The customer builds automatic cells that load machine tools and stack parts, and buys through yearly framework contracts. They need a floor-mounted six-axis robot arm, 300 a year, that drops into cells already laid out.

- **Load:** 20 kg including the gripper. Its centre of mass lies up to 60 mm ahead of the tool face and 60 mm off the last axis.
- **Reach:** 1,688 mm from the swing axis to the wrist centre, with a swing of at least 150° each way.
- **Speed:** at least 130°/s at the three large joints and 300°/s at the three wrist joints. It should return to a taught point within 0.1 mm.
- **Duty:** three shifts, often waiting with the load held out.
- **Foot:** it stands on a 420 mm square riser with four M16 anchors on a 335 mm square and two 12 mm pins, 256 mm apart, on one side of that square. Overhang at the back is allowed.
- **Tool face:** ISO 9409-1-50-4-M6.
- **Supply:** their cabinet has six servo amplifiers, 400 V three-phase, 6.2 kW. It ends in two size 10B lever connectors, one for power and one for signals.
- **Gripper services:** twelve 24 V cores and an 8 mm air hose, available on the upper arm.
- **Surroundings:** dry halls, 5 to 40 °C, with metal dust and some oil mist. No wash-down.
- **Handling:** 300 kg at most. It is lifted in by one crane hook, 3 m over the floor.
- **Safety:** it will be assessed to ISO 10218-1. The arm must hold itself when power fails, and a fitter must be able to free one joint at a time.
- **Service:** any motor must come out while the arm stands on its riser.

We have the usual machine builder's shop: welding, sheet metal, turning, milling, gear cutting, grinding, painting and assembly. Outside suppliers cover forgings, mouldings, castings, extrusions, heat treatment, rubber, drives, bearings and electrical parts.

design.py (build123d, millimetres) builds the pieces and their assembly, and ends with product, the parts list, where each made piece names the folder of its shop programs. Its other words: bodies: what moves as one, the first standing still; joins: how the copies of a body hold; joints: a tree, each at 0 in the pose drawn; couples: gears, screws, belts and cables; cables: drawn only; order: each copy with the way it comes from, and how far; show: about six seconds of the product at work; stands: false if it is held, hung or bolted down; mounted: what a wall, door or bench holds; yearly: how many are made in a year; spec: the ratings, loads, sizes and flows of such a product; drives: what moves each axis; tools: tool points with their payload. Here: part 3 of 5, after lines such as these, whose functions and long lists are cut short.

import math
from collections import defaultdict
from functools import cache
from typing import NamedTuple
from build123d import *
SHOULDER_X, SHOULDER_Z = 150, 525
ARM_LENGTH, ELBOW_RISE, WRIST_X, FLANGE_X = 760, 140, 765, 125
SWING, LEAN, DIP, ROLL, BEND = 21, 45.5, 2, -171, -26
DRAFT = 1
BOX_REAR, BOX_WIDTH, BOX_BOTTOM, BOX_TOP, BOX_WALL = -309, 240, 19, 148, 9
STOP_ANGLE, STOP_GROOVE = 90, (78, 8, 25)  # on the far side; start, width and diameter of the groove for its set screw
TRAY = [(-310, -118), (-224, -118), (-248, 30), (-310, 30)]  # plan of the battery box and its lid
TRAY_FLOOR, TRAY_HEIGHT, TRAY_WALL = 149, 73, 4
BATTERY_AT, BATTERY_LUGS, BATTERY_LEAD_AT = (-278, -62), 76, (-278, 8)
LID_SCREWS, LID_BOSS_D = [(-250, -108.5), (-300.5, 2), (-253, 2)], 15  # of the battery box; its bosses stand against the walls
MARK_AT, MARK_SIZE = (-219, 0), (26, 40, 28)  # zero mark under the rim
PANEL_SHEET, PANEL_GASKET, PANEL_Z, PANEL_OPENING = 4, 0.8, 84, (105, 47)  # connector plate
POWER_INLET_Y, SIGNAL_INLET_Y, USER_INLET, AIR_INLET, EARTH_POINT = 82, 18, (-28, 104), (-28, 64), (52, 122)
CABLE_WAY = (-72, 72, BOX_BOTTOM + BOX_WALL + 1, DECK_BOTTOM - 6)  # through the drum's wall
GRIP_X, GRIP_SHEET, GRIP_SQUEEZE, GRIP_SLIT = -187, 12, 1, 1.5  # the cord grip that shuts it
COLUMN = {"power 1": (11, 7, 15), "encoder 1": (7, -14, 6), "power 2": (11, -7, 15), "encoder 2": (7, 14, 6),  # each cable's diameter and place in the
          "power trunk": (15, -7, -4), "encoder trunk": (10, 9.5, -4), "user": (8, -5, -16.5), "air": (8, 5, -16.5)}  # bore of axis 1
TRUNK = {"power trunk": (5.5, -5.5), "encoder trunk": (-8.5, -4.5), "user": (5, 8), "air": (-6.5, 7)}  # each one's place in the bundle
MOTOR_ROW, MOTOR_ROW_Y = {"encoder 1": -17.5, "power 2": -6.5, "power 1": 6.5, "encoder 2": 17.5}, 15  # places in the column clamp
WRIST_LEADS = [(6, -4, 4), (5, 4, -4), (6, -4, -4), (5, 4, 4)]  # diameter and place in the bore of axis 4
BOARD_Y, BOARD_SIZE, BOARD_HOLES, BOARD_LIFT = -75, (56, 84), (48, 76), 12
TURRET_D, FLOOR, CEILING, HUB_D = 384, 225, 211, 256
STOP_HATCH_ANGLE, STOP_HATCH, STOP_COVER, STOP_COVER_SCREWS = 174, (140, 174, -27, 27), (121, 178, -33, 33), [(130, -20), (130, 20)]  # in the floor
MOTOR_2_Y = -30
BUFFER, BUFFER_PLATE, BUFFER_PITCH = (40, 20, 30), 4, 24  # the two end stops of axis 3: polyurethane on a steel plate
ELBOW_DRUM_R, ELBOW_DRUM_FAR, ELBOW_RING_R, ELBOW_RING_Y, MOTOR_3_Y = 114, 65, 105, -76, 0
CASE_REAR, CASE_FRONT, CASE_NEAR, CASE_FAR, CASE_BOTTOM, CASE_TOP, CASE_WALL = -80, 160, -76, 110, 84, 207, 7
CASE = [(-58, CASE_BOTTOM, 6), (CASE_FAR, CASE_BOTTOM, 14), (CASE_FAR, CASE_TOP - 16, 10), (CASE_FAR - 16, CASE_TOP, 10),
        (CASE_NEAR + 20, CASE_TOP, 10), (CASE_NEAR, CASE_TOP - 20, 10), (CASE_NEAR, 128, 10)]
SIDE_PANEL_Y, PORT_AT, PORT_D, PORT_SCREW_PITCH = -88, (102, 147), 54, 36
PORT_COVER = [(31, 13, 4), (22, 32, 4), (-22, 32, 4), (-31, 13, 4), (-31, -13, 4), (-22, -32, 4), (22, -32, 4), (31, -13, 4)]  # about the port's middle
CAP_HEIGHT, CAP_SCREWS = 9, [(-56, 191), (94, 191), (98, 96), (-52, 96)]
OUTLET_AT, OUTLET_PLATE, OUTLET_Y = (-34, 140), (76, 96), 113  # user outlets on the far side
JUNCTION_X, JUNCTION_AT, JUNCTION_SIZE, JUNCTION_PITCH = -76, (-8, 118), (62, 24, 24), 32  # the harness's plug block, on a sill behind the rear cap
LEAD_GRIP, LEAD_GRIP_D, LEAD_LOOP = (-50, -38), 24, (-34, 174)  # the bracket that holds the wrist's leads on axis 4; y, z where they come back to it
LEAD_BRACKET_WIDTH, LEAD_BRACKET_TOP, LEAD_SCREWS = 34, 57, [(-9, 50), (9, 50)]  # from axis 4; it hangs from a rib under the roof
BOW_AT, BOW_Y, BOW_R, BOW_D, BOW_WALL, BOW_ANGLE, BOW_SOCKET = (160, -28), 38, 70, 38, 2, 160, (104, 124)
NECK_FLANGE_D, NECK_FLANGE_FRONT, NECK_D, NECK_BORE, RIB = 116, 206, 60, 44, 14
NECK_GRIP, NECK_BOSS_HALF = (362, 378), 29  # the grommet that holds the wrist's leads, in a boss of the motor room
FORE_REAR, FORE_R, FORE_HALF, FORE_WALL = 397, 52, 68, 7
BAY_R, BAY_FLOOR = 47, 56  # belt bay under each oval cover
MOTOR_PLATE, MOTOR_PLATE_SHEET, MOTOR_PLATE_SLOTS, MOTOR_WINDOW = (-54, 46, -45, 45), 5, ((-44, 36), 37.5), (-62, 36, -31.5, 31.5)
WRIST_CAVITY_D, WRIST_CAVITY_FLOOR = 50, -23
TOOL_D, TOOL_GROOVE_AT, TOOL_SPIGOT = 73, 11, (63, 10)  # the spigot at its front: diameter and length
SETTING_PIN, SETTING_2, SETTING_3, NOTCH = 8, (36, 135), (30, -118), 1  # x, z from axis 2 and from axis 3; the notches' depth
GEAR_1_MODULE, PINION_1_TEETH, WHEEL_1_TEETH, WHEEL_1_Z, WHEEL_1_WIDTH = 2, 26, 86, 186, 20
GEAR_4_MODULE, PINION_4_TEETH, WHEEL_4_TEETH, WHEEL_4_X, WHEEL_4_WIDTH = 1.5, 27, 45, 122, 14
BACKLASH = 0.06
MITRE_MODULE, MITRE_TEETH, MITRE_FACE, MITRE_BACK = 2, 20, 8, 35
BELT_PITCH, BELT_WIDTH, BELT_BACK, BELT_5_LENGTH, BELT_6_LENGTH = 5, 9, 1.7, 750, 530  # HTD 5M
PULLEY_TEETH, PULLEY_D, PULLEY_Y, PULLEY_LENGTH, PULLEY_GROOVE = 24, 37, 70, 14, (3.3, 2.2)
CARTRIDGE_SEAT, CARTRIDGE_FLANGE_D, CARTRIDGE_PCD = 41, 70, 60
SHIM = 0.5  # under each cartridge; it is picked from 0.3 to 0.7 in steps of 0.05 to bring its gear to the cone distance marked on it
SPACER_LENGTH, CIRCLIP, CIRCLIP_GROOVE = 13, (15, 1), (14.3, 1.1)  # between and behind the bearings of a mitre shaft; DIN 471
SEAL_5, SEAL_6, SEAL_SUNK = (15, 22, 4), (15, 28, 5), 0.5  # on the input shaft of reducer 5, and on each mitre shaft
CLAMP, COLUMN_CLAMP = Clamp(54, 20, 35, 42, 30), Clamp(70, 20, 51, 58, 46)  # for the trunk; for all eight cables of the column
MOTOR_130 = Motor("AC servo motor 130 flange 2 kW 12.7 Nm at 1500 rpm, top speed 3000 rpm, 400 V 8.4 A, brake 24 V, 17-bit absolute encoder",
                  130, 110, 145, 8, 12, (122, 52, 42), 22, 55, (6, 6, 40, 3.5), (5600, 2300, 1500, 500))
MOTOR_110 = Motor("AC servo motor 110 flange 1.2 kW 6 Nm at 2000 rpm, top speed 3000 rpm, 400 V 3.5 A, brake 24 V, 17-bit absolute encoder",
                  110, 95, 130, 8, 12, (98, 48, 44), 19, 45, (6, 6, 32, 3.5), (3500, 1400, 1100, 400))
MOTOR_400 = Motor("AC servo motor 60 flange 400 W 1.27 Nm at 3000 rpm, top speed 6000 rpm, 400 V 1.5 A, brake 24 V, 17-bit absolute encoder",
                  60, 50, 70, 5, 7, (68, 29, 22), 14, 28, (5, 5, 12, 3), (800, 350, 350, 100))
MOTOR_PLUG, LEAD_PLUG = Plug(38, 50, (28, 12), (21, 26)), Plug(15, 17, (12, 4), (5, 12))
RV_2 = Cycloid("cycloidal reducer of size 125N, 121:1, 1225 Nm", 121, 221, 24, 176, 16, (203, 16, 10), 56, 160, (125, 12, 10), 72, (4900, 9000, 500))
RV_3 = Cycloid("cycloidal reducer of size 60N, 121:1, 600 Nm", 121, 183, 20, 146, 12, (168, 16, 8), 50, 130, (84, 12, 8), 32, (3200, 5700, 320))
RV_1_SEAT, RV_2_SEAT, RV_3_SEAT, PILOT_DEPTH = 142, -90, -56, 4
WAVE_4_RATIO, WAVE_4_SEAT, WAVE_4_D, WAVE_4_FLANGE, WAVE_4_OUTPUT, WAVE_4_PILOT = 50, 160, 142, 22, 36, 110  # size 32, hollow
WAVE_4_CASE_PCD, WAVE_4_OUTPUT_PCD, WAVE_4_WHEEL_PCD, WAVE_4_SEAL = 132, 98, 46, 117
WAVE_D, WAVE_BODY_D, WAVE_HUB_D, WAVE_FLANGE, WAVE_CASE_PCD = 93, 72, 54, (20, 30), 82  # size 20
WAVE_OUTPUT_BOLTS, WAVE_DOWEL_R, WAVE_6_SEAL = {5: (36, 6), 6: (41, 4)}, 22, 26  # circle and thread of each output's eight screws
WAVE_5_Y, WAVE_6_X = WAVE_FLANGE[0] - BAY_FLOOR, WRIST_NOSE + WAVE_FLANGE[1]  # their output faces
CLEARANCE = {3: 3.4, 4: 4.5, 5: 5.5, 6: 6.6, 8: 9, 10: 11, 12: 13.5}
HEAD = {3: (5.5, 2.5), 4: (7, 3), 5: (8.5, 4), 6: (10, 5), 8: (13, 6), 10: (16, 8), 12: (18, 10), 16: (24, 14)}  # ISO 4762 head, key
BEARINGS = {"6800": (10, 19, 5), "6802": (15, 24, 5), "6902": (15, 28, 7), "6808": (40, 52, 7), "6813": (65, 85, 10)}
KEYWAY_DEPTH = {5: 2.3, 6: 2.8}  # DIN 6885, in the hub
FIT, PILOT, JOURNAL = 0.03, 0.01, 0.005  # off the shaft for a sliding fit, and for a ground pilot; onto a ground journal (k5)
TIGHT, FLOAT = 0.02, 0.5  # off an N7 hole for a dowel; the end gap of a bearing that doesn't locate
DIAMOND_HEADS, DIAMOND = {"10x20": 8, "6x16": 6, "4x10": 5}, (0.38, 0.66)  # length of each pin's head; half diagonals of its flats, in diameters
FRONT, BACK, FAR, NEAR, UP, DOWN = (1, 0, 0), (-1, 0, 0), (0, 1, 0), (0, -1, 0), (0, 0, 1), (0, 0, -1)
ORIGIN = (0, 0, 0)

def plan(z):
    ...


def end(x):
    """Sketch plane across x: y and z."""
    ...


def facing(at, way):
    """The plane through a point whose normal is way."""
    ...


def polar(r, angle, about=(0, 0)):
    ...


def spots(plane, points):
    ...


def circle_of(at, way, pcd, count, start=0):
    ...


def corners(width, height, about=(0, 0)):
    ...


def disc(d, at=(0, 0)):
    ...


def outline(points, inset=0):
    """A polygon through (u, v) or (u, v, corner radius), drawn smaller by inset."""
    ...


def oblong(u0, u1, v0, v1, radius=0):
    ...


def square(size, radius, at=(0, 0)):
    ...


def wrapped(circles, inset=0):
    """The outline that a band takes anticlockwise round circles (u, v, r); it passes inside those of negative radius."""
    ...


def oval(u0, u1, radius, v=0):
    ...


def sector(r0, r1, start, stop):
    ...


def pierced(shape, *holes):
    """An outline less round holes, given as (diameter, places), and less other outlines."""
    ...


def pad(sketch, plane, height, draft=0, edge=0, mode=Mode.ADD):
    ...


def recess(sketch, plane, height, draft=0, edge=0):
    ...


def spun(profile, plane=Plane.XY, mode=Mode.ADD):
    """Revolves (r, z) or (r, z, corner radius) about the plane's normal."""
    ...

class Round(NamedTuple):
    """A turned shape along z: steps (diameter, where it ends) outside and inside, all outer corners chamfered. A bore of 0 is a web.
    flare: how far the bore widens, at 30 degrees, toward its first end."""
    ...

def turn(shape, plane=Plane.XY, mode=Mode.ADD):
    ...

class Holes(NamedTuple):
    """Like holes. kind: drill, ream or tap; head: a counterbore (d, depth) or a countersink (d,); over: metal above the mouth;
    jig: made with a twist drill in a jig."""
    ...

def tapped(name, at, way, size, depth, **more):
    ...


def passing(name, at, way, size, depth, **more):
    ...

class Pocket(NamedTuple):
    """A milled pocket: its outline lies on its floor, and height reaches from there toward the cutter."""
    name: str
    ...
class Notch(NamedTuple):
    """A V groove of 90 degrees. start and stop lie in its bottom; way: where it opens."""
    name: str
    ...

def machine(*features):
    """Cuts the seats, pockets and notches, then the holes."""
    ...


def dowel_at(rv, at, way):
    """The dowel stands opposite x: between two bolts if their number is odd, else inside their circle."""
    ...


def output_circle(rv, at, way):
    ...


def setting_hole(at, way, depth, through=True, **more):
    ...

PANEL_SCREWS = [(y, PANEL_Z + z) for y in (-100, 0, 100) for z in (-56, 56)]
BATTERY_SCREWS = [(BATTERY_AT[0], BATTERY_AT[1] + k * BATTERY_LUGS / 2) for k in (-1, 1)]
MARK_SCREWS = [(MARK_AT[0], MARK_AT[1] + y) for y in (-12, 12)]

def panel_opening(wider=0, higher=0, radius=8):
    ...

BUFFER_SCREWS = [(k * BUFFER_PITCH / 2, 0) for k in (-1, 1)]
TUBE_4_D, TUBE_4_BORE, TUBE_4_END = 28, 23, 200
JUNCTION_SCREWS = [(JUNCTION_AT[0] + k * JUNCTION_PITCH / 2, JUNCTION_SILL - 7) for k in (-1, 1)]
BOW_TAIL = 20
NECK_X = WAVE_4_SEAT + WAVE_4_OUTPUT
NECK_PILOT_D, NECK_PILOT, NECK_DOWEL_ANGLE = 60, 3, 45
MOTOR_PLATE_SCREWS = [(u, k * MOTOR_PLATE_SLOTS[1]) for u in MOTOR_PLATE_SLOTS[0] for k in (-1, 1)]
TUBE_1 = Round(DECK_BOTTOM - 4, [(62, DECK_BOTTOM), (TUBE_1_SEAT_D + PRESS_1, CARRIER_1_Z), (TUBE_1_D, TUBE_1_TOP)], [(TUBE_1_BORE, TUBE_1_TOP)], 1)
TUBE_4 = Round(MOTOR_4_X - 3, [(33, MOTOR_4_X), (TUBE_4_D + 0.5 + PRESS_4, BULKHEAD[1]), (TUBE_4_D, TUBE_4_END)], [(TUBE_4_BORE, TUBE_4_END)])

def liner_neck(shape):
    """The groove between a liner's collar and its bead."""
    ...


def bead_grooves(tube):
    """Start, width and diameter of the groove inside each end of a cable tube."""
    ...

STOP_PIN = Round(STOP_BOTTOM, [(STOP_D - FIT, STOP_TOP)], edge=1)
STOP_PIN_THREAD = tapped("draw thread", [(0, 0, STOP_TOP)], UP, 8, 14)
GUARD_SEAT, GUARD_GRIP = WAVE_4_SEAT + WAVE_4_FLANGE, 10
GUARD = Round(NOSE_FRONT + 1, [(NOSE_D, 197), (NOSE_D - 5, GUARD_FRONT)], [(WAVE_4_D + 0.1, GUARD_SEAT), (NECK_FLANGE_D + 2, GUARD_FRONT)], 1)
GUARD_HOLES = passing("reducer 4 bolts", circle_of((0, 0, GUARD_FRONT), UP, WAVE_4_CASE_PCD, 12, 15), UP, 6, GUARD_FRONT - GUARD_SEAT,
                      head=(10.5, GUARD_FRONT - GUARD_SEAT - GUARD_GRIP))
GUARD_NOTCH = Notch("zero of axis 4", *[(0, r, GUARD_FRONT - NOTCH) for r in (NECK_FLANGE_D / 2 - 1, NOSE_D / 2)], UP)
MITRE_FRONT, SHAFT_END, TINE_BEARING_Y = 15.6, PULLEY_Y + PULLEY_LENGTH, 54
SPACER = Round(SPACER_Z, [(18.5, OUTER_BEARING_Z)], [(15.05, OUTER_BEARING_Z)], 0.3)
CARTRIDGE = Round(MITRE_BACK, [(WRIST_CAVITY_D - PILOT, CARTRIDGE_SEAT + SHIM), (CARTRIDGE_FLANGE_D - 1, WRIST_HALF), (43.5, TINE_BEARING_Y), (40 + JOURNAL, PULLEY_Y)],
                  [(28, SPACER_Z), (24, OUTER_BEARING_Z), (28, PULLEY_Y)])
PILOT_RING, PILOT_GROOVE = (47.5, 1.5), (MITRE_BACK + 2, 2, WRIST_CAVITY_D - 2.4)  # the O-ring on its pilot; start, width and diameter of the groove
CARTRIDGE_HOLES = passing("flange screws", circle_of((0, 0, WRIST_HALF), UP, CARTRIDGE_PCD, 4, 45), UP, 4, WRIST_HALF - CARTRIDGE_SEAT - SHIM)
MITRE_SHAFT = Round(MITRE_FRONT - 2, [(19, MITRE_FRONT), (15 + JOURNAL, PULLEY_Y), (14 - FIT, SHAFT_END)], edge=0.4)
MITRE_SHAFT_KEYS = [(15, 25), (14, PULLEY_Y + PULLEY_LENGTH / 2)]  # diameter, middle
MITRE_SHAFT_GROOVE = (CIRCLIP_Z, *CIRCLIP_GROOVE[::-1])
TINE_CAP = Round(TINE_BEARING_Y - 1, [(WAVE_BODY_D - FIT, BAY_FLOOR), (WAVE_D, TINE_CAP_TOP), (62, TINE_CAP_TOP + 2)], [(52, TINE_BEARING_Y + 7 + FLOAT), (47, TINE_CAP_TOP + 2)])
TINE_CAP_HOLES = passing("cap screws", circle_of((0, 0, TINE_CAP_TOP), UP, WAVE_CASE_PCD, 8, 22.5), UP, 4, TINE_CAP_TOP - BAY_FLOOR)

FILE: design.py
# input side of reducer 5; z counts from the reducer's output face
WAVE_REAR = -WAVE_FLANGE[1]
INPUT_CAP_FACE, INPUT_BEARINGS, GENERATOR_5_HUB = WAVE_REAR - 4, {"6802": (-29, -24), "6800": (-7, -2)}, (-23, -12)
INPUT_SHAFT = Round(-SHAFT_END - WAVE_5_Y, [(14 - FIT, INPUT_CAP_FACE), (15 + JOURNAL, INPUT_BEARINGS["6802"][1]), (17.5, GENERATOR_5_HUB[0]), (14 - FIT, GENERATOR_5_HUB[1]),
                                            (12.5, INPUT_BEARINGS["6800"][0]), (10 + JOURNAL, INPUT_BEARINGS["6800"][1])], edge=0.4)
SMALL_KEY, SHORT_KEY = MOTOR_400.key, (5, 5, 10, 3)
INPUT_SHAFT_KEYS = [(SMALL_KEY, 14, -PULLEY_Y - PULLEY_LENGTH / 2 - WAVE_5_Y), (SHORT_KEY, 14, sum(GENERATOR_5_HUB) / 2)]
INPUT_CAP_END, SEAL_5_Z = INPUT_BEARINGS["6802"][1] - 0.5, INPUT_CAP_FACE + SEAL_SUNK + SEAL_5[2]
INPUT_CAP = Round(INPUT_CAP_FACE, [(74.5, WAVE_REAR), (60 - FIT, WAVE_REAR + 3), (29, INPUT_CAP_END)], [(SEAL_5[1], INPUT_BEARINGS["6802"][0]), (24, INPUT_CAP_END)], 0.3)
INPUT_CAP_HOLES = passing("cap screws", circle_of((0, 0, INPUT_CAP_FACE), DOWN, 66, 4), DOWN, 3, 4, head=(6.72,))
GREASE_5 = tapped("grease plugs", circle_of((0, 0, INPUT_CAP_FACE), DOWN, 47, 2, 45), DOWN, 4, 7, through=True)

TOOL_FACE, TOOL_GRIP, TOOL_GROOVE = FLANGE_X - WAVE_6_X, 8, (1.5, 1)
TOOL_FLANGE = Round(-2, [(TOOL_D - 3, 2), (TOOL_D, TOOL_FACE - TOOL_SPIGOT[1]), (TOOL_SPIGOT[0], TOOL_FACE)], [(WAVE_HUB_D, 0), (0, TOOL_FACE - 6), (31.5, TOOL_FACE)])

TOOL_FLANGE_HOLES = [
    passing("output screws", circle_of((0, 0, TOOL_FACE), UP, WAVE_OUTPUT_BOLTS[6][0], 8, 22.5), UP, WAVE_OUTPUT_BOLTS[6][1], TOOL_FACE, head=(7.5, TOOL_FACE - TOOL_GRIP)),
    tapped("tool screws", circle_of((0, 0, TOOL_FACE), UP, 50, 4, 45), UP, 6, 10),
    Holes("tool dowel", circle_of((0, 0, TOOL_FACE), UP, 50, 1), UP, "ream", 6, 8),
    Holes("output dowel", [(-WAVE_DOWEL_R, 0, TOOL_FACE)], UP, "ream", 4 - TIGHT, TOOL_FACE, True)]
TOOL_NOTCH = Notch("zero of axis 6", *[(0, TOOL_D / 2 - NOTCH, z) for z in (0, TOOL_GROOVE_AT - 3)], FAR)


def turned_piece(shape, *holes):
    with BuildPart() as part:
        turn(shape)
        machine(*holes)
    return part.part


def grooved_piece(shape, groove, *holes):
    """groove: its start, width and diameter."""
    z, width, d = groove
    with BuildPart() as part:
        turn(shape)
        turn(Round(z, [(d + 10, z + width)], [(d, z + width)], 0), mode=Mode.SUBTRACT)
        machine(*holes)
    return part.part


def key_seat(key, d, middle):
    """The seat of a round-ended key in a shaft along z, on its +x side."""
    width, _, length, depth = key
    half = (length - width) / 2
    return Pocket("key seat", end(d / 2 - depth), wrapped([(0, middle + k * half, width / 2) for k in (-1, 1)]), depth + 1)


def keyway(key, bore, z0, z1):
    recess(oblong(0, bore / 2 + KEYWAY_DEPTH[key[0]], -key[0] / 2, key[0] / 2), plan(z0), z1 - z0)


def key_top(key, d):
    return d / 2 - key[3] + key[1]


def cable_tube(shape):
    with BuildPart() as part:
        turn(shape)
        for z, width, d in bead_grooves(shape):
            recess(disc(d), plan(z), width)
    return part.part


def make_column_tube():
    return cable_tube(TUBE_1)


def make_elbow_tube():
    return cable_tube(TUBE_4)


def make_liner(shape):
    return grooved_piece(shape, liner_neck(shape))


def make_stop_pin():
    return grooved_piece(STOP_PIN, STOP_GROOVE, STOP_PIN_THREAD)


def make_guard_ring():
    return turned_piece(GUARD, GUARD_HOLES, GUARD_NOTCH)


def make_cartridge():
    return grooved_piece(CARTRIDGE, PILOT_GROOVE, CARTRIDGE_HOLES)


def make_bearing_spacer():
    return turned_piece(SPACER)


def make_mitre_shaft():
    return grooved_piece(MITRE_SHAFT, MITRE_SHAFT_GROOVE, *[key_seat(SMALL_KEY, *at) for at in MITRE_SHAFT_KEYS])


def make_tine_cap():
    return turned_piece(TINE_CAP, TINE_CAP_HOLES)


def make_input_shaft():
    return turned_piece(INPUT_SHAFT, *[key_seat(*key) for key in INPUT_SHAFT_KEYS])


def make_input_cap():
    return turned_piece(INPUT_CAP, INPUT_CAP_HOLES, GREASE_5)


def make_tool_flange():
    width, depth = TOOL_GROOVE
    return grooved_piece(TOOL_FLANGE, (TOOL_GROOVE_AT, width, TOOL_D - 2 * depth), *TOOL_FLANGE_HOLES, TOOL_NOTCH)


# ================================================================ gears and pulleys
def flank(module, teeth, backlash):
    """Radius and half the tooth's angle along a 20 degree involute, from root to tip."""
    pitch, pressure = module * teeth / 2, math.radians(20)
    base, root, tip = pitch * math.cos(pressure), pitch - 1.25 * module, pitch + module
    involute = lambda angle: math.tan(angle) - angle
    half = lambda r: math.degrees((math.pi * module / 2 - backlash) / (2 * pitch) + involute(pressure) - involute(math.acos(min(base / r, 1))))
    first = max(base, root + 0.3 * module)
    return [(root, half(first) + math.degrees(0.15 * module / root)), *[(r, half(r)) for r in (first + (tip - first) * (k / 4) ** 1.4 for k in range(5))]]


def spur_outline(module, teeth):
    points = flank(module, teeth, BACKLASH)
    (root, root_half), (tip, _) = points[0], points[-1]
    with BuildLine() as tooth:
        rising, falling = ([polar(r, k * half) for r, half in points] for k in (-1, 1))
        for run in (rising, falling):
            Line(*run[:2])
            Spline(*run[1:])
        RadiusArc(rising[-1], falling[-1], -tip)
        RadiusArc(falling[0], polar(root, 360 / teeth - root_half), -root)
    with BuildSketch() as sketch:
        make_face([edge.rotate(Axis.Z, 360 * k / teeth) for k in range(teeth) for edge in tooth.edges()])
    return sketch.sketch


class Gear(NamedTuple):
    """A spur gear: its turned blank, and where the teeth lie on it. The shop has no gear grinder, so the flanks stay as hardened"""
    module: float
    teeth: int
    z0: float
    z1: float
    blank: Round
    holes: Holes
    key: tuple = ()


def tip_d(module, teeth):
    return module * (teeth + 2)


WHEEL_1_BORE, WHEEL_1_PCD, WHEEL_1_TOP, WHEEL_4_END = 72, 86, WHEEL_1_Z + WHEEL_1_WIDTH, WHEEL_4_X + WHEEL_4_WIDTH
SEAL_4 = (TUBE_4_D, 35, 4)
PINION_1 = Gear(GEAR_1_MODULE, PINION_1_TEETH, 27, 51, Round(10, [(40, 27), (tip_d(GEAR_1_MODULE, PINION_1_TEETH), 51)], [(MOTOR_130.shaft, 51)]),
                tapped("set screw", [(20, 0, 18)], FRONT, 6, 6.5, through=True), MOTOR_130.key)
WHEEL_1 = Gear(GEAR_1_MODULE, WHEEL_1_TEETH, WHEEL_1_Z, WHEEL_1_TOP, Round(WHEEL_1_Z, [(tip_d(GEAR_1_MODULE, WHEEL_1_TEETH), WHEEL_1_TOP)], [(WHEEL_1_BORE, WHEEL_1_TOP)]),
               passing("hub screws", circle_of((0, 0, WHEEL_1_TOP), UP, WHEEL_1_PCD, 6), UP, 6, WHEEL_1_WIDTH, head=(10.5, 7)))
PINION_4 = Gear(GEAR_4_MODULE, PINION_4_TEETH, 15, 31, Round(5, [(28, 15), (tip_d(GEAR_4_MODULE, PINION_4_TEETH), 31)], [(MOTOR_400.shaft, 31)]),
                tapped("set screw", [(-14, 0, 10)], BACK, 4, 7, through=True), SMALL_KEY)
WHEEL_4 = Gear(GEAR_4_MODULE, WHEEL_4_TEETH, WHEEL_4_X, WHEEL_4_END,
               Round(WHEEL_4_X, [(tip_d(GEAR_4_MODULE, WHEEL_4_TEETH), WHEEL_4_END)], [(SEAL_4[1], WHEEL_4_X + SEAL_4[2]), (32, WHEEL_4_END - 6), (38, WHEEL_4_END)]),
               passing("hub screws", circle_of((0, 0, WHEEL_4_X), DOWN, WAVE_4_WHEEL_PCD, 6), DOWN, 3, WHEEL_4_WIDTH, head=(6, 4)))


def spur_gear(gear):
    with BuildPart() as gaps:
        pad(disc(tip_d(gear.module, gear.teeth) + 4), plan(gear.z0), gear.z1 - gear.z0)
        recess(spur_outline(gear.module, gear.teeth), plan(gear.z0), gear.z1 - gear.z0)
    with BuildPart() as part:
        turn(gear.blank)
        if gear.key:
            keyway(gear.key, gear.blank.inside[0][0], gear.blank.start, gear.z1)
        machine(gear.holes)
        add(gaps.part, mode=Mode.SUBTRACT)
    return part.part


def make_column_pinion():
    return spur_gear(PINION_1)


def make_column_wheel():
    return spur_gear(WHEEL_1)


def make_roll_pinion():
    return spur_gear(PINION_4)


def make_roll_wheel():
    return spur_gear(WHEEL_4)


PULLEY_FLANGE, PULLEY_COLLAR_D = 2.2, 18  # the keyway cuts right through the two collars
PULLEY = Round(0, [(PULLEY_COLLAR_D, 1), (PULLEY_D + 5, PULLEY_FLANGE), (PULLEY_D, PULLEY_LENGTH - 1), (PULLEY_COLLAR_D, PULLEY_LENGTH)], [(14, PULLEY_LENGTH)], 0.3)
PULLEY_THREAD = tapped("set screw", [(PULLEY_D / 2, 0, PULLEY_LENGTH / 2)], FRONT, 4, PULLEY_D / 2 - 9, through=True)


def make_pulley():
    """24 teeth for an HTD 5M belt. It has one flange: the two pulleys of a belt face opposite ways."""
    width, depth = PULLEY_GROOVE
    with BuildPart() as part:
        turn(PULLEY)
        with BuildSketch(plan(PULLEY_FLANGE)):
            with PolarLocations(0, PULLEY_TEETH):
                add(oval(PULLEY_D / 2 - depth + width / 2, PULLEY_D / 2 + 1, width / 2))
        extrude(amount=PULLEY_LENGTH, mode=Mode.SUBTRACT)
        keyway(SMALL_KEY, 14, 0, PULLEY_LENGTH)
        machine(PULLEY_THREAD)
    return part.part


# ================================================================ plates, gaskets and small fittings
def seen_from_behind(points):
    return [(-y, z) for y, z in points]


INLET_HOLE, INLET_PITCH, SOCKET_HOLE, SOCKET_PITCH, AIR_HOLE = (35, 60), (32, 83), 21, 23, 16.5  # size 10B bulkhead housing; M16 air union
INLETS = seen_from_behind([(POWER_INLET_Y, PANEL_Z), (SIGNAL_INLET_Y, PANEL_Z)])
USER_SOCKET, AIR_UNION, EARTH_AT, BOARD_AT = seen_from_behind([USER_INLET, AIR_INLET, EARTH_POINT, (BOARD_Y, PANEL_Z)])
OUTLET_SOCKET, OUTLET_AIR = (0, 16), (0, -19)
PANEL_OUTLINE = (-BOX_WIDTH / 2 + 2, BOX_WIDTH / 2 - 2, BOX_BOTTOM + 1, BOX_TOP - 1, 4)
INLET_THREADS = tapped("inlets", spots(plan(PANEL_SHEET), [p for at in INLETS for p in corners(*INLET_PITCH, at)]), UP, 4, PANEL_SHEET, through=True)
SOCKET_THREADS = tapped("user socket", spots(plan(PANEL_SHEET), corners(SOCKET_PITCH, SOCKET_PITCH, USER_SOCKET)), UP, 3, PANEL_SHEET, through=True)
EARTH_THREAD = tapped("earth", [(*EARTH_AT, 0)], DOWN, 4, PANEL_SHEET, through=True)
STANDOFF_HOLES = Holes("standoffs", spots(plan(PANEL_SHEET), corners(*BOARD_HOLES, BOARD_AT)), UP, "drill", 4.2, PANEL_SHEET, True)
OUTLET_SOCKET_THREADS = tapped("user socket", spots(plan(PANEL_SHEET), corners(SOCKET_PITCH, SOCKET_PITCH, OUTLET_SOCKET)), UP, 3, PANEL_SHEET, through=True)
MOTOR_PLATE_THREADS = tapped("motor", circle_of((0, 0, 0), DOWN, MOTOR_400.pcd, 4, 45), DOWN, 5, MOTOR_PLATE_SHEET, through=True)
GASKET_SHEET, FOAM_SHEET = 1, 1.5  # squeezed by a fifth and by a third


def connector_plate_blank():
    windows = [oblong(u - INLET_HOLE[0] / 2, u + INLET_HOLE[0] / 2, v - INLET_HOLE[1] / 2, v + INLET_HOLE[1] / 2, 2) for u, v in INLETS]
    return pierced(oblong(*PANEL_OUTLINE), (CLEARANCE[5], PANEL_SCREWS), (SOCKET_HOLE, [USER_SOCKET]), (AIR_HOLE, [AIR_UNION]), *windows)


def connector_gasket_blank():
    return pierced(panel_opening(5.5, 4.5, 10.5), panel_opening(0.5, 0.5))


def outlet_plate_blank():
    width, height = OUTLET_PLATE
    return pierced(oblong(-width / 2, width / 2, -height / 2, height / 2, 5), (CLEARANCE[4], corners(width - 12, height - 12)), (SOCKET_HOLE, [OUTLET_SOCKET]), (AIR_HOLE, [OUTLET_AIR]))


def outlet_gasket_blank():
    width, height = OUTLET_PLATE
    return pierced(oblong(-width / 2, width / 2, -height / 2, height / 2, 5), (CLEARANCE[4], corners(width - 12, height - 12)), oblong(-27, 27, -37, 37, 8))


def port_cover_blank():
    return pierced(outline(PORT_COVER), (CLEARANCE[4], corners(PORT_SCREW_PITCH, PORT_D)))


def port_gasket_blank():
    return pierced(port_cover_blank(), (PORT_D + 0.4, [(0, 0)]))


def cap_gasket_blank():
    """It follows the rear cap's rim and the bosses of its screws."""
    shape, at = [(-u, v, r) for u, v, r in CASE[::-1]], [(-u, v) for u, v in CAP_SCREWS]
    return pierced(outline(shape), pierced(outline(shape, CASE_WALL + 1), (19, at)), (CLEARANCE[5], at))


def motor_plate_blank():
    """The slots let the motor slide 3 mm each way to tension its belt."""
    return pierced(oblong(*MOTOR_PLATE, 4), (MOTOR_400.pilot + 0.2, [(0, 0)]), *[oval(u - 3, u + 3, CLEARANCE[4] / 2, v) for u, v in MOTOR_PLATE_SCREWS])


def oval_gasket_blank():
    return pierced(oval(FORE_REAR, WRIST_X, FORE_R), oval(FORE_REAR, WRIST_X, BAY_R + 0.2))


def shim_blank():
    return pierced(disc(CARTRIDGE_FLANGE_D - 1), (WRIST_CAVITY_D + 0.4, [(0, 0)]), (CLEARANCE[4], [at[:2] for at in CARTRIDGE_HOLES.at]))


def lane(name):
    """Where a cable of the column passes the drum's wall: y, z."""
    _, x, y = COLUMN[name]
    return 2 * y + 12, 46.5 - 0.9 * x


def cord_grip_blank():
    """The cables lie in pairs, one over the other, and are laced in from above through slits."""
    y0, y1, z0, z1 = (edge + k * GRIP_SQUEEZE for edge, k in zip(CABLE_WAY, (-1, 1, -1, 1)))
    slits = [oblong(y - GRIP_SLIT / 2, y + GRIP_SLIT / 2, z, z1 + 1) for y, z in [lane(name) for name, (_, x, _) in COLUMN.items() if x > 0]]
    return pierced(oblong(y0, y1, z0, z1, 8 + GRIP_SQUEEZE), *[(d + 0.2, [lane(name)]) for name, (d, _, _) in COLUMN.items()], *slits)


def clamp_blank(clamp):
    return pierced(oblong(-clamp.length / 2, clamp.length / 2, 0, clamp.height, 2), oblong(-clamp.way / 2, clamp.way / 2, -10, clamp.way, 4))


def clamp_holes(clamp):
    return passing("screws", [(k * clamp.pitch / 2, clamp.height, clamp.thickness / 2) for k in (-1, 1)], FAR, 5, clamp.height, head=(9, 5))


def stop_cover_blank():
    return pierced(oblong(*STOP_COVER, 10), (CLEARANCE[5], STOP_COVER_SCREWS))


def lead_bracket_blank():
    half = LEAD_BRACKET_WIDTH / 2
    return pierced(wrapped([(0, 0, half), *[(k * (half - 6), LEAD_BRACKET_TOP - 6, 6) for k in (1, -1)]]), (LEAD_GRIP_D, [(0, 0)]))


def plate(blank, thickness, *holes):
    with BuildPart() as part:
        pad(blank, plan(0), thickness)
        machine(*holes)
    return part.part


def make_connector_plate():
    return plate(connector_plate_blank(), PANEL_SHEET, INLET_THREADS, SOCKET_THREADS, EARTH_THREAD, STANDOFF_HOLES)


def make_connector_gasket():
    return plate(connector_gasket_blank(), GASKET_SHEET)


def make_outlet_plate():
    return plate(outlet_plate_blank(), PANEL_SHEET, OUTLET_SOCKET_THREADS)


def make_outlet_gasket():
    return plate(outlet_gasket_blank(), GASKET_SHEET)


def make_port_cover():
    return plate(port_cover_blank(), PANEL_SHEET)


def make_port_gasket():
    return plate(port_gasket_blank(), GASKET_SHEET)


def make_cap_gasket():
    return plate(cap_gasket_blank(), GASKET_SHEET)


def make_motor_plate():
    return plate(motor_plate_blank(), MOTOR_PLATE_SHEET, MOTOR_PLATE_THREADS)


def make_oval_gasket():
    return plate(oval_gasket_blank(), FOAM_SHEET)


def make_shim():
    return plate(shim_blank(), SHIM)


def make_cord_grip():
    return plate(cord_grip_blank(), GRIP_SHEET)


def make_clamp(clamp):
    return plate(clamp_blank(clamp), clamp.thickness, clamp_holes(clamp))


LEAD_BRACKET_SHEET = LEAD_GRIP[1] - LEAD_GRIP[0]
LEAD_BRACKET_HOLES = passing("screws", spots(plan(LEAD_BRACKET_SHEET), LEAD_SCREWS), UP, 4, LEAD_BRACKET_SHEET)


def make_lead_bracket():
    return plate(lead_bracket_blank(), LEAD_BRACKET_SHEET, LEAD_BRACKET_HOLES)


def make_stop_cover():
    return plate(stop_cover_blank(), PANEL_SHEET)


TRAY_HOLES = [passing("screws", spots(plan(0), BATTERY_SCREWS), DOWN, 5, TRAY_WALL), Holes("battery lead", [(*BATTERY_LEAD_AT, 0)], DOWN, "drill", 12, TRAY_WALL, True)]
LID_THREADS = tapped("battery lid", spots(plan(TRAY_HEIGHT), LID_SCREWS), UP, 4, 10)


def tray_plan(inset=0):
    return outline([(u, v, 5) for u, v in TRAY], inset)


@cache
def battery_box_body():
    with BuildPart() as body:
        pad(tray_plan(), plan(TRAY_HEIGHT), -TRAY_HEIGHT, DRAFT)
        recess(tray_plan(TRAY_WALL), plan(TRAY_HEIGHT), TRAY_WALL - TRAY_HEIGHT, DRAFT, 1.5)
        for at in LID_SCREWS:
            pad(disc(LID_BOSS_D, at), plan(1), TRAY_HEIGHT - 1, DRAFT)
    return body.part


def make_battery_box():
    with BuildPart() as part:
        add(battery_box_body())
        machine(*TRAY_HOLES, LID_THREADS)
    return part.part


def make_battery_lid():
    return plate(pierced(tray_plan(), (CLEARANCE[4], LID_SCREWS)), PANEL_SHEET)


MARK_GRIP, MARK_STEP = 14, 7
MARK_HOLES = passing("screws", [(0, y - MARK_AT[1], MARK_SIZE[2]) for _, y in MARK_SCREWS], UP, 5, MARK_SIZE[2], head=(9, MARK_SIZE[2] - MARK_GRIP))
MARK_BORE = setting_hole((0, 0, MARK_SIZE[2]), UP, MARK_SIZE[2])  # the pedestal's dowel stands in its lower end


def make_zero_mark():
    length, width, height = MARK_SIZE
    with BuildPart() as part:
        pad(oblong(-length / 2, length / 2, -width / 2, width / 2, 3), plan(0), height)
        recess(oblong(-length, MARK_STEP - length / 2, -width, width), plan(height - MARK_STEP), MARK_STEP)
        machine(MARK_HOLES, MARK_BORE)
    return part.part


BOARD_THICKNESS = 1.6


def make_board():
    """Fuses and clamps each of the six brakes, and backs up the six encoders."""
    width, height = BOARD_SIZE
    return plate(pierced(oblong(-width / 2, width / 2, -height / 2, height / 2), (3.2, corners(*BOARD_HOLES))), BOARD_THICKNESS)


# ================================================================ bought parts
def hexagon(flats):
    with BuildSketch() as sketch:
        RegularPolygon(flats / 2, 6, major_radius=False)
    return sketch.sketch


def cone_tip(size):
    """The radius of the flat on a set screw's cone point."""
    return size / 8


@cache
def make_screw(standard, size, length):
    r, tip, (head, key) = size / 2, min(0.12 * size, 0.6), HEAD[size]
    crown, top, socket = {
        "ISO4762": ([(r, 0), (head / 2, 0), (head / 2, 0.9 * size), (0.45 * head, size)], size, 0.55 * size),
        "ISO10642": ([(r, -0.62 * size), (1.12 * size, 0)], 0, 0.4 * size),
        "ISO4026": ([(r, 0)], 0, 0.39 * length),
        "ISO4027": ([(r, 0)], 0, 0.35 * length)}[standard]
    tip = r - cone_tip(size) if standard == "ISO4027" else tip
    with BuildPart() as part:
        spun([(0, -length), (r - tip, -length), (r, tip - length), *crown, (0, top)])
        recess(hexagon({"ISO4762": key, "ISO10642": 0.8 * key, "ISO4026": r, "ISO4027": r}[standard]), plan(top), -socket)
    return part.part


@cache
def make_dowel(d, length):
    return turned_piece(Round(0, [(d, length)], edge=d / 10))


@cache
def make_diamond_pin(d, length):
    """Its round shank is pressed in, up to a relief groove; the lands of its head lie on y, and are a fifth of its diameter wide."""
    head, edge, (across, along) = DIAMOND_HEADS[f"{d}x{length}"], d / 10, (d * share for share in DIAMOND)
    with BuildPart() as part:
        turn(Round(0, [(d, length - head - edge), (0.75 * d, length - head + edge), (d - PILOT, length)], edge=edge))
        recess(pierced(disc(2 * d), outline([(across, 0), (0, along), (-across, 0), (0, -along)])), plan(length - head), head)
    return part.part


@cache
def make_key(key):
    width, height, length, _ = key
    return plate(oval((width - length) / 2, (length - width) / 2, width / 2), height)


@cache
def make_o_ring(bore, cord):
    with BuildPart() as part:
        Torus((bore + cord) / 2, cord / 2)
    return part.part


def o_ring_groove(middle, z, way, cord=2):
    """A face groove that squeezes its ring by a fifth; way is +1 if the metal lies above z."""
    recess(pierced(disc(middle + 1.35 * cord), (middle - 1.35 * cord, [(0, 0)])), plan(z), way * 0.8 * cord)


@cache
def make_shaft_seal(size):
    """As sold, its rubber rim is 0.2 over the bore that takes it."""
    bore, d, width = size
    with BuildPart() as part:
        spun([(d / 2 + 0.1, 0), (d / 2 + 0.1, width), (bore / 2 + 1.2, width), (bore / 2 - 0.2, width / 3), (bore / 2 + 1, width / 6),
              (bore / 2 + 2, width - 1.2), (d / 2 - 1, width - 1.2), (d / 2 - 1, 0)])
    return part.part


def make_circlip():
    """As it sits in its groove; its two eyes aren't drawn"""
    r = CIRCLIP_GROOVE[0] / 2
    return plate(sector(r, r + 2.2, 12, 348), CIRCLIP[1])


@cache
def make_bearing_ring(number, inner):
    """In the large bearings the row of balls is drawn as a band on the inner ring, which runs in the outer ring's groove; the small ones are two plain rings"""
    bore, d, width = BEARINGS[number]
    race, balls, rear, front, large = bore + 0.32 * (d - bore), bore + 0.72 * (d - bore), 0.3 * width, 0.7 * width, bore > 30
    if inner:
        return turned_piece(Round(0, [(race, rear), (balls, front)] * large + [(race, width)], [(bore, width)], 0))
    return turned_piece(Round(0, [(d, width)], [(race + 0.5, rear - 0.05), (balls + 0.5, front + 0.05)] * large + [(race + 0.5, width)], 0.1))


def motor_pilot(motor):
    return 5 if motor.square > 100 else 3


def motor_seal(motor):
    """Middle diameter and cord of the O-ring round the pilot."""
    return (motor.pilot + 7, 2) if motor.square > 100 else (motor.pilot + 4.5, 1.5)


def motor_key_at(motor):
    return motor.shaft_length - motor.key[2] / 2 - (4 if motor.square > 100 else 1)


def motor_section(motor):
    """The body's corners are relieved for the flange screws."""
    inner = motor.pcd / 2 / math.sqrt(2) - HEAD[motor.screw][0] / 2 - 1
    return pierced(square(motor.square, 3), *[square(motor.square, 5, at) for at in corners(2 * inner + motor.square, 2 * inner + motor.square)])


def motor_plug(motor):
    return MOTOR_PLUG if motor.square > 100 else LEAD_PLUG


def motor_leads(motor):
    """Where the power and brake socket and the encoder socket end, and the way they face."""
    stator, brake, _ = motor.lengths
    if motor.square < 100:
        return ((-motor.square / 2 - 5, 12, -stator - brake / 2), BACK), ((-motor.square / 2 - 5, 0, -stator - brake - 9), BACK)
    return ((-motor.square / 2 - 14, 0, -stator - 18), BACK), ((motor.square / 2 + 3, 0, -stator - brake - 20), FRONT)


def motor_socket(motor, lead, root):
    (at, way), plug = lead, motor_plug(motor)
    turn(Round(root - abs(at[0]), [(0.9 * plug.d, -plug.thread[1]), (plug.thread[0], 0)], edge=0.2), facing(at, way))


@cache
def make_motor_stator(motor):
    length, journal = motor.lengths[0], motor.shaft + 3.06
    with BuildPart() as part:
        pad(square(motor.square, motor.square / 9), plan(0), -motor.flange)
        pad(motor_section(motor), plan(-motor.flange), motor.flange - length)
        turn(Round(-1, [(motor.pilot - FIT, motor_pilot(motor))]))
        turn(Round(-length, [(journal, 8 - length), (0.5 * motor.square + 1, -motor.flange - 4), (journal, motor_pilot(motor))], edge=0), mode=Mode.SUBTRACT)
        o_ring_groove(motor_seal(motor)[0], 0, -1, motor_seal(motor)[1])
        for at in circle_of((0, 0, 0), UP, motor.pcd, 4, 45):
            recess(disc(CLEARANCE[motor.screw], at[:2]), plan(0), -motor.flange)
    return part.part


def shaft_end_thread(motor):
    return tapped("shaft end", [(0, 0, motor.shaft_length)], UP, 6 if motor.square > 100 else 4, 16 if motor.square > 100 else 8)


@cache
def make_motor_rotor(motor):
    """Shaft, magnets, brake disc and code disc."""
    stator, brake, encoder = motor.lengths
    journal, brake_disc, code_disc = motor.shaft + 3, -stator - brake / 2, -stator - brake - encoder / 2
    with BuildPart() as part:
        turn(Round(code_disc - 1, [(0.45 * motor.square, code_disc), (10, -stator - brake), (journal, brake_disc - 3), (0.62 * motor.square, brake_disc), (journal, 8.05 - stator),
                                   (0.5 * motor.square, -motor.flange - 4.05), (journal, motor_pilot(motor) + 1), (motor.shaft - FIT, motor.shaft_length)], edge=0.3))
        machine(key_seat(motor.key, motor.shaft, motor_key_at(motor)), shaft_end_thread(motor))
    return part.part


@cache
def make_motor_brake(motor):
    stator, brake, _ = motor.lengths
    disc_z = -stator - brake / 2
    with BuildPart() as part:
        pad(motor_section(motor), plan(-stator), -brake)
        motor_socket(motor, motor_leads(motor)[0], motor.square / 2 - 1)
        turn(Round(-stator - brake, [(motor.shaft + 4, disc_z - 3.3), (0.62 * motor.square + 2, disc_z + 0.3), (motor.shaft + 4, -stator)], edge=0), mode=Mode.SUBTRACT)
    return part.part


@cache
def make_motor_encoder(motor):
    stator, brake, encoder = motor.lengths
    with BuildPart() as part:
        pad(disc(0.72 * motor.square), plan(-stator - brake), -encoder, edge=3)
        motor_socket(motor, motor_leads(motor)[1], 0.3 * motor.square)
        recess(disc(0.55 * motor.square), plan(-stator - brake), 4 - encoder)
    return part.part


@cache
def make_motor_plug(plug):
    (d, depth), (along, out), r = plug.thread, plug.outlet, plug.d / 2
    with BuildPart() as part:
        spun([(0, 0), (d / 2, 0), (d / 2, -depth), (r, -depth, 1), (r, 0), (0.95 * r, 0.05 * r), (r, 0.1 * r), (r, plug.length - depth, 0.7 * r), (0, plug.length - depth)])
        pad(disc(0.45 * plug.d, (0, along)), end(0), out, edge=0.1 * r)
    return part.part


def cycloid_case_holes(rv):
    pcd, count, size = rv.case_bolts
    return passing("case bolts", circle_of((0, 0, rv.flange), UP, pcd, count, 180 / count), UP, size, rv.flange)


def cycloid_output_threads(rv):
    return tapped("output bolts", output_circle(rv, (0, 0, rv.output), UP), UP, rv.output_bolts[2], 2 * rv.output_bolts[2])


def make_cycloid_case(rv):
    """The pin ring, between the outer races of the two main bearings."""
    with BuildPart() as part:
        turn(Round(-rv.spigot_length, [(rv.spigot - FIT, 0), (rv.d, rv.flange), (rv.spigot, rv.output - 6)],
                   [(rv.output_d + 0.06, -1.95), (rv.output_d - 11, 17.95), (rv.output_d + 0.06, rv.output - 6)]))
        o_ring_groove(rv.spigot + 8, 0, 1)
        machine(cycloid_case_holes(rv))
    return part.part


def input_gear_sizes(rv, motor, seat_to_motor):
    """Hub and pinion diameters, and where the motor's shaft and the pinion end."""
    shaft_end = motor.shaft_length - seat_to_motor
    return 2 * motor.shaft - 4, motor.shaft + 3, shaft_end, shaft_end + 41


INPUT_GEARS = {RV_2: (MOTOR_130, MOTOR_2_Y - RV_2_SEAT), RV_3: (MOTOR_110, MOTOR_3_Y - RV_3_SEAT)}
LOWER_BEARING_Z = RV_1_SEAT - 2


def make_cycloid_carrier(rv):
    """Carrier, cranks and lobed discs as one; grease passes through its middle."""
    back = -rv.spigot_length - 2
    with BuildPart() as part:
        turn(Round(back, [(rv.output_d - FIT, -2), (rv.output_d - 12, 18), (rv.output_d - FIT, rv.output)]))
        if rv in INPUT_GEARS:
            hub, pinion, shaft_end, _ = input_gear_sizes(rv, *INPUT_GEARS[rv])
            turn(Round(back, [(hub + 2, shaft_end + 10), (pinion + 1, rv.output)], edge=0), mode=Mode.SUBTRACT)
        else:
            turn(Round(back, [(89, -8), (BEARINGS["6813"][1], RV_1_SEAT - LOWER_BEARING_Z), (76, rv.output)], edge=0), mode=Mode.SUBTRACT)
        o_ring_groove(rv.output_seal, rv.output, -1)
        machine(cycloid_output_threads(rv), Holes("dowel", dowel_at(rv, (0, 0, rv.output), UP), UP, "drill", 10.02, 11))
    return part.part


def make_input_gear(rv):
    motor, seat_to_motor = INPUT_GEARS[rv]
    hub, pinion, shaft_end, nose = input_gear_sizes(rv, motor, seat_to_motor)
    with BuildPart() as part:
        turn(Round(8 - seat_to_motor, [(hub, shaft_end + 8), (pinion, nose)], [(motor.shaft, shaft_end), (CLEARANCE[6], nose)]))
        keyway(motor.key, motor.shaft, 8 - seat_to_motor, shaft_end)
    return part.part


CENTRE_GEAR_THREADS = tapped("wheel", circle_of((0, 0, WHEEL_1_Z), UP, WHEEL_1_PCD, 6), UP, 6, 8, through=True)


def make_centre_gear():
    """The hollow input of reducer 1; its small gear drives the cranks."""
    bore, _, width = BEARINGS["6813"]
    return turned_piece(Round(LOWER_BEARING_Z, [(bore + JOURNAL, LOWER_BEARING_Z + width), (70, 156), (87.5, 171), (72, WHEEL_1_Z - 8), (100, WHEEL_1_Z), (WHEEL_1_BORE - FIT, WHEEL_1_TOP),
                                                (70, CEILING), (bore + JOURNAL, CEILING + width)], [(58, CEILING + width)]), CENTRE_GEAR_THREADS)


WAVE_4_OUTPUT_THREADS = tapped("neck", circle_of((0, 0, NECK_X), UP, WAVE_4_OUTPUT_PCD, 8, 22.5), UP, 6, 11)
WAVE_4_INPUT_THREADS = tapped("wheel", circle_of((0, 0, WHEEL_4_END), DOWN, WAVE_4_WHEEL_PCD, 6), DOWN, 3, 7)


def make_wave_4_case():
    """Flexspline, outer race of the crossed-roller bearing, and the input's bearing cover."""
    with BuildPart() as part:
        turn(Round(WAVE_4_SEAT - 12, [(WAVE_4_PILOT - FIT, WAVE_4_SEAT), (WAVE_4_D, GUARD_SEAT)], [(45.06, WAVE_4_SEAT - 2), (108, GUARD_SEAT - 8), (100.06, GUARD_SEAT)]))
        o_ring_groove(WAVE_4_SEAL, WAVE_4_SEAT, 1)
        machine(passing("case bolts", circle_of((0, 0, GUARD_SEAT), UP, WAVE_4_CASE_PCD, 12, 15), UP, 6, WAVE_4_FLANGE))
    return part.part

def make_wave_4_output():
    """Circular spline on the inner race."""
    return turned_piece(Round(WAVE_4_SEAT, [(107, GUARD_SEAT - 8.05), (100, GUARD_SEAT + 0.05), (NECK_FLANGE_D, NECK_X)],
                              [(81, GUARD_SEAT - 4), (45.06, NECK_X - NECK_PILOT - 1), (NECK_PILOT_D + FIT, NECK_X)]), WAVE_4_OUTPUT_THREADS,
                        Holes("dowel", circle_of((0, 0, NECK_X), UP, WAVE_4_OUTPUT_PCD, 1, NECK_DOWEL_ANGLE), UP, "drill", 6.02, 7))


def make_wave_4_input():
    """The wave generator on its hollow shaft."""
    return turned_piece(Round(WHEEL_4_END - 5.5, [(38 - FIT, WHEEL_4_END), (54, WAVE_4_SEAT - 12.05), (45, WAVE_4_SEAT + 4), (80, GUARD_SEAT - 4.05), (45, NECK_X - 6)],
                              [(32, NECK_X - 6)]), WAVE_4_INPUT_THREADS)


WAVE_HEAD_DEPTH = 4.4
WAVE_OUTPUT_THREADS = {axis: tapped("output", circle_of((0, 0, 0), UP, pcd, 8, 22.5), UP, size, size + 4.5) for axis, (pcd, size) in WAVE_OUTPUT_BOLTS.items()}
WAVE_CAP_THREADS = tapped("input cap", circle_of((0, 0, WAVE_REAR), DOWN, 66, 4), DOWN, 3, 7)
WAVE_GRIP = WAVE_FLANGE[1] - WAVE_FLANGE[0] - WAVE_HEAD_DEPTH


def make_wave_case(axis):
    """Size 20: housing, circular spline and outer race. On axis 5 it is screwed from behind, on axis 6 from the front."""
    front, rear = -WAVE_FLANGE[0], WAVE_REAR - 3 * (axis == 6)
    pilot = [(CARTRIDGE_FLANGE_D - PILOT, WAVE_REAR)] if axis == 6 else []
    at, way = ((0, 0, WAVE_REAR), DOWN) if axis == 5 else ((0, 0, front), UP)
    return turned_piece(Round(rear, [*pilot, (WAVE_D, front), (WAVE_BODY_D - FIT, -3)], [(60, WAVE_REAR + 3), (52, -12.05), (61, -6.95), (WAVE_HUB_D + 0.03, -3)]),
                        passing("case screws", circle_of(at, way, WAVE_CASE_PCD, 8, 22.5), way, 4, 10, head=(7.5, WAVE_HEAD_DEPTH)), *[WAVE_CAP_THREADS] * (axis == 5))


def make_wave_output(axis):
    """The flexspline's cup on the inner race. On axis 5 its hub has a seat for the input shaft's bearing, on axis 6 a groove for an O-ring."""
    seat = [(BEARINGS["6800"][1], INPUT_BEARINGS["6800"][1] + 0.2)] if axis == 5 else []
    with BuildPart() as part:
        turn(Round(-26, [(51.8, -12), (60, -7), (WAVE_HUB_D - FIT, 0)], [(50.6, -14.5), (28, -11.5), *seat, (15, 0)], 0.2))
        if axis == 6:
            o_ring_groove(WAVE_6_SEAL, 0, -1)
        machine(WAVE_OUTPUT_THREADS[axis], Holes("dowel", [(-WAVE_DOWEL_R, 0, 0)], UP, "drill", 4.02, 6))
    return part.part


def generator_thread(axis):
    return tapped("set screw", [(13, 0, -14 if axis == 5 else -28)], FRONT, 3, 4, through=True)


def make_wave_generator(axis):
    """On axis 5 it is dished round the cap's bearing. On axis 6 it overhangs its shaft, so its hub is an Oldham coupling that lets it
    centre itself in the flexspline; drawn as one"""
    dish = [(32, GENERATOR_5_HUB[0])] if axis == 5 else []
    back = [(19, -30), (26, -26)] if axis == 6 else []
    start = PULLEY_Y - WAVE_6_X if axis == 6 else -26
    with BuildPart() as part:
        turn(Round(start, [*back, (50.2, -16), (26, -12)], [*dish, (14, -12)], 0.3))
        keyway(SMALL_KEY, 14, start, -12)
        machine(generator_thread(axis))
    return part.part


@cache
def make_mitre_gear():
    """A catalogue gear, module 2, 20 teeth; the apex of its cone is the origin. 

    It runs at up to 10.5 m/s, so the pair has ground Zerol teeth, curved to opposite hands; they are drawn straight"""
    r, cone = MITRE_MODULE * MITRE_TEETH / 2, MITRE_MODULE * MITRE_TEETH / math.sqrt(2)
    inner, slant = 1 - MITRE_FACE / cone, MITRE_MODULE / math.sqrt(2)
    points = flank(MITRE_MODULE, 2 * cone / MITRE_MODULE, 0.15)
    gap = [polar(radius, 90 * MITRE_MODULE / cone - half) for radius, half in points]
    gap = [(u - cone, v) for u, v in gap] + [(gap[-1][0] - cone + 1, gap[-1][1] + 0.5)]
    with BuildPart() as cutter:
        for scale_ in (1.05, inner - 0.12):
            with BuildSketch(Plane((scale_ * r, 0, scale_ * r), (1, 0, -1), (1, 0, 1))):
                add(outline([(scale_ * u, -scale_ * v) for u, v in gap] + [(scale_ * u, scale_ * v) for u, v in gap[::-1]]))
        loft(ruled=True)
    with BuildPart() as part:
        spun([(7.5, MITRE_FRONT), (inner * (r - 1.25 * slant), MITRE_FRONT), (inner * (r + slant), inner * (r - slant)), (r + slant, r - slant), (r - 3, r + 3), (15, r + 3),
              (15, MITRE_BACK - 1), (9.5, MITRE_BACK - 1), (9.5, MITRE_BACK), (7.5, MITRE_BACK)])
        with PolarLocations(0, MITRE_TEETH, 180 / MITRE_TEETH):
            add(cutter.part, mode=Mode.SUBTRACT)
        keyway(SMALL_KEY, 15, MITRE_FRONT - 1, MITRE_BACK)
    return part.part


def make_belt(motor_x):
    """The corded back of the belt; its teeth lie in the pulleys' grooves"""
    return plate(pierced(oval(motor_x, WRIST_X, PULLEY_D / 2 + BELT_BACK), oval(motor_x, WRIST_X, PULLEY_D / 2)), BELT_WIDTH)


INLET_FLANGE, INLET_BACK, SOCKET_FLANGE, SOCKET_BACK, AIR_BACK = 4, 14, 3, 14, 20


@cache
def make_inlet():
    """A bulkhead housing with its two locking levers, 57 wide."""
    lever = pierced(oblong(-28.5, 28.5, 12, 50.5, 4), oblong(-21.4, 21.4, 0, 47.5))
    with BuildPart() as part:
        for turned in (0, 180):
            pad(lever, plan(13).rotated((0, 0, turned)), 8)
        pad(pierced(oblong(-21.5, 21.5, -46.5, 46.5, 4), (CLEARANCE[4], corners(*INLET_PITCH))), plan(0), INLET_FLANGE)
        pad(oblong(-21.5, 21.5, -36.5, 36.5, 5), plan(0), 27, edge=1)
        recess(oblong(-17.5, 17.5, -30, 30, 3), plan(27), -14)
        pad(oblong(-17, 17, -28, 28, 2), plan(0), -INLET_BACK)
    return part.part


def make_user_socket():
    with BuildPart() as part:
        pad(pierced(square(30, 3), (CLEARANCE[3], corners(SOCKET_PITCH, SOCKET_PITCH))), plan(0), SOCKET_FLANGE)
        turn(Round(-SOCKET_BACK, [(SOCKET_HOLE - 1, 0), (22, 14)], edge=1))
        recess(disc(17), plan(14), -8)
    return part.part


def make_air_union():
    with BuildPart() as part:
        pad(hexagon(22), plan(0), 6)
        turn(Round(-AIR_BACK, [(16, 0), (15, 13)]))
        recess(disc(8), plan(13), -13 - AIR_BACK)
    return part.part


def make_air_nut():
    with BuildPart() as part:
        pad(hexagon(24), plan(0), 8)
        turn(Round(0, [(27.8, 8)], [(16, 8)], 0), mode=Mode.INTERSECT)
    return part.part


EARTH_TONGUE, EARTH_BARREL = 2, (8, 11)  # with its washer; the barrel's distance from the screw, and its height


def make_earth_terminal():
    out, height = EARTH_BARREL
    with BuildPart() as part:
        pad(pierced(oval(-out, 0, 4), (4.3, [(0, 0)])), plan(0), EARTH_TONGUE)
        pad(disc(5.5, (-out, 0)), plan(0), height)
    return part.part


def make_standoff():
    return turned_piece(Round(0, [(4.2, BOARD_LIFT)], [(3, BOARD_LIFT)], 0))


BATTERY_SIZE, BATTERY_LUG = (36, 60, 32), 3


def make_battery():
    width, length, height = BATTERY_SIZE
    with BuildPart() as part:
        pad(oblong(-width / 2, width / 2, -length / 2, length / 2, 6), plan(0), height, edge=3)
        pad(pierced(oblong(-8, 8, -BATTERY_LUGS / 2 - 7, BATTERY_LUGS / 2 + 7, 6), (CLEARANCE[5], [(0, k * BATTERY_LUGS / 2) for k in (-1, 1)])), plan(0), BATTERY_LUG)
    return part.part


def make_buffer(size):
    """Its screws bear on the plate, at the foot of two holes in the polyurethane."""
    length, width, height = size
    with BuildPart() as part:
        pad(oblong(-length / 2, length / 2, -width / 2, width / 2, 2), plan(0), height, edge=1)
        machine(passing("screws", spots(plan(height), BUFFER_SCREWS), UP, 5, height, head=(9.5, height - BUFFER_PLATE)))
    return part.part


GROMMET_SQUEEZE = 1  # of a split grommet, across; it shuts the holes on their cables


def trunk_holes():
    return [(COLUMN[name][0] + 0.2, [at]) for name, at in TRUNK.items()]


def make_clamp_grommet():
    return plate(pierced(square(CLAMP.way + GROMMET_SQUEEZE, 4), *trunk_holes()), CLAMP.thickness)


def make_column_grommet():
    """The trunk lies next to the cheek, and the cables of motors 1 and 2 in a row beside it."""
    trunk = [(COLUMN[name][0] + 0.2, [(-a, (CLAMP.way - COLUMN_CLAMP.way) / 2 - b)]) for name, (a, b) in TRUNK.items()]
    row = [(COLUMN[name][0] + 0.2, [(u, MOTOR_ROW_Y)]) for name, u in MOTOR_ROW.items()]
    return plate(pierced(square(COLUMN_CLAMP.way + GROMMET_SQUEEZE, 4), *trunk, *row), COLUMN_CLAMP.thickness)


def make_conduit_bush():
    with BuildPart() as part:
        turn(Round(-4, [(BOW_D + 1, 0), (BOW_D - 2 * BOW_WALL + GROMMET_SQUEEZE, BOW_TAIL - 2)], edge=0.6))
        pad(pierced(disc(BOW_D + 2), *trunk_holes()), plan(-4), BOW_TAIL + 4, mode=Mode.INTERSECT)
    return part.part


def lead_grommet(bore, grip):
    return plate(pierced(disc(bore + GROMMET_SQUEEZE), *[(d + 0.2, [(y, z)]) for d, y, z in WRIST_LEADS]), grip[1] - grip[0])


def make_neck_grommet():
    return lead_grommet(NECK_BORE + GROMMET_SQUEEZE, NECK_GRIP)


def make_lead_grommet():
    return lead_grommet(LEAD_GRIP_D, LEAD_GRIP)


def make_grommet():
    return turned_piece(Round(-TRAY_WALL - 6, [(12.2, 0), (17, 2)], [(4.2, 2)]))


JUNCTION_LUG = 3


def make_plug_block():
    """Keyed plugs for the trunk cables and for motors 3 to 6."""
    width, height, depth = JUNCTION_SIZE
    holes = [(y - JUNCTION_AT[0], z - JUNCTION_AT[1]) for y, z in JUNCTION_SCREWS]
    with BuildPart() as part:
        pad(pierced(oblong(holes[0][0] - 5, holes[1][0] + 5, holes[0][1] - 5, 0, 3), (CLEARANCE[3], holes)), plan(0), JUNCTION_LUG)
        pad(oblong(-width / 2, width / 2, -height / 2, height / 2, 3), plan(0), depth, edge=1)
    return part.part


# ================================================================ links, and the order of assembly
BASE = Rot(0, 0, -SWING)
TURRET = Location()
LOWER_ARM = Pos(SHOULDER_X, 0, SHOULDER_Z) * Rot(0, -LEAN, 0)
ELBOW = LOWER_ARM * Pos(0, 0, ARM_LENGTH) * Rot(0, LEAN + DIP, 0)
FOREARM = ELBOW * Pos(0, 0, ELBOW_RISE) * Rot(ROLL, 0, 0)
WRIST = FOREARM * Pos(WRIST_X, 0, 0) * Rot(0, BEND, 0)
FRAMES = {"base": BASE, "turret": TURRET, "lower arm": LOWER_ARM, "elbow": ELBOW, "forearm": FOREARM, "wrist": WRIST, "flange": WRIST,
          "centre gear": TURRET, "rotor 1": TURRET, "rotor 2": TURRET, "rotor 3": ELBOW, "wave 4": ELBOW, "rotor 4": ELBOW,
          "wave 5": FOREARM, "rotor 5": FOREARM, "wave 6": WRIST, "mitre shaft": WRIST, "rotor 6": FOREARM}
HERE = Location()
PLACES, BODIES, JOINS = defaultdict(list), {body: [] for body in FRAMES}, []


def on(at, way, turned=0):
    """The place of a piece whose z points along way."""
    return facing(at, way).location * Rot(0, 0, turned)


def point(place, at=ORIGIN):
    return list((place * Pos(*at)).position)


def heading(place, way=UP):
    return list((place * Pos(*way)).position - place.position)


def fit(name, body, *places):
    """Places copies of a piece in a body's frame, and gives their names."""
    names = [f"{name}-{len(PLACES[name]) + k + 1}" for k in range(len(places))]
    PLACES[name] += [FRAMES[body] * place for place in places]
    BODIES[body] += names
    return names
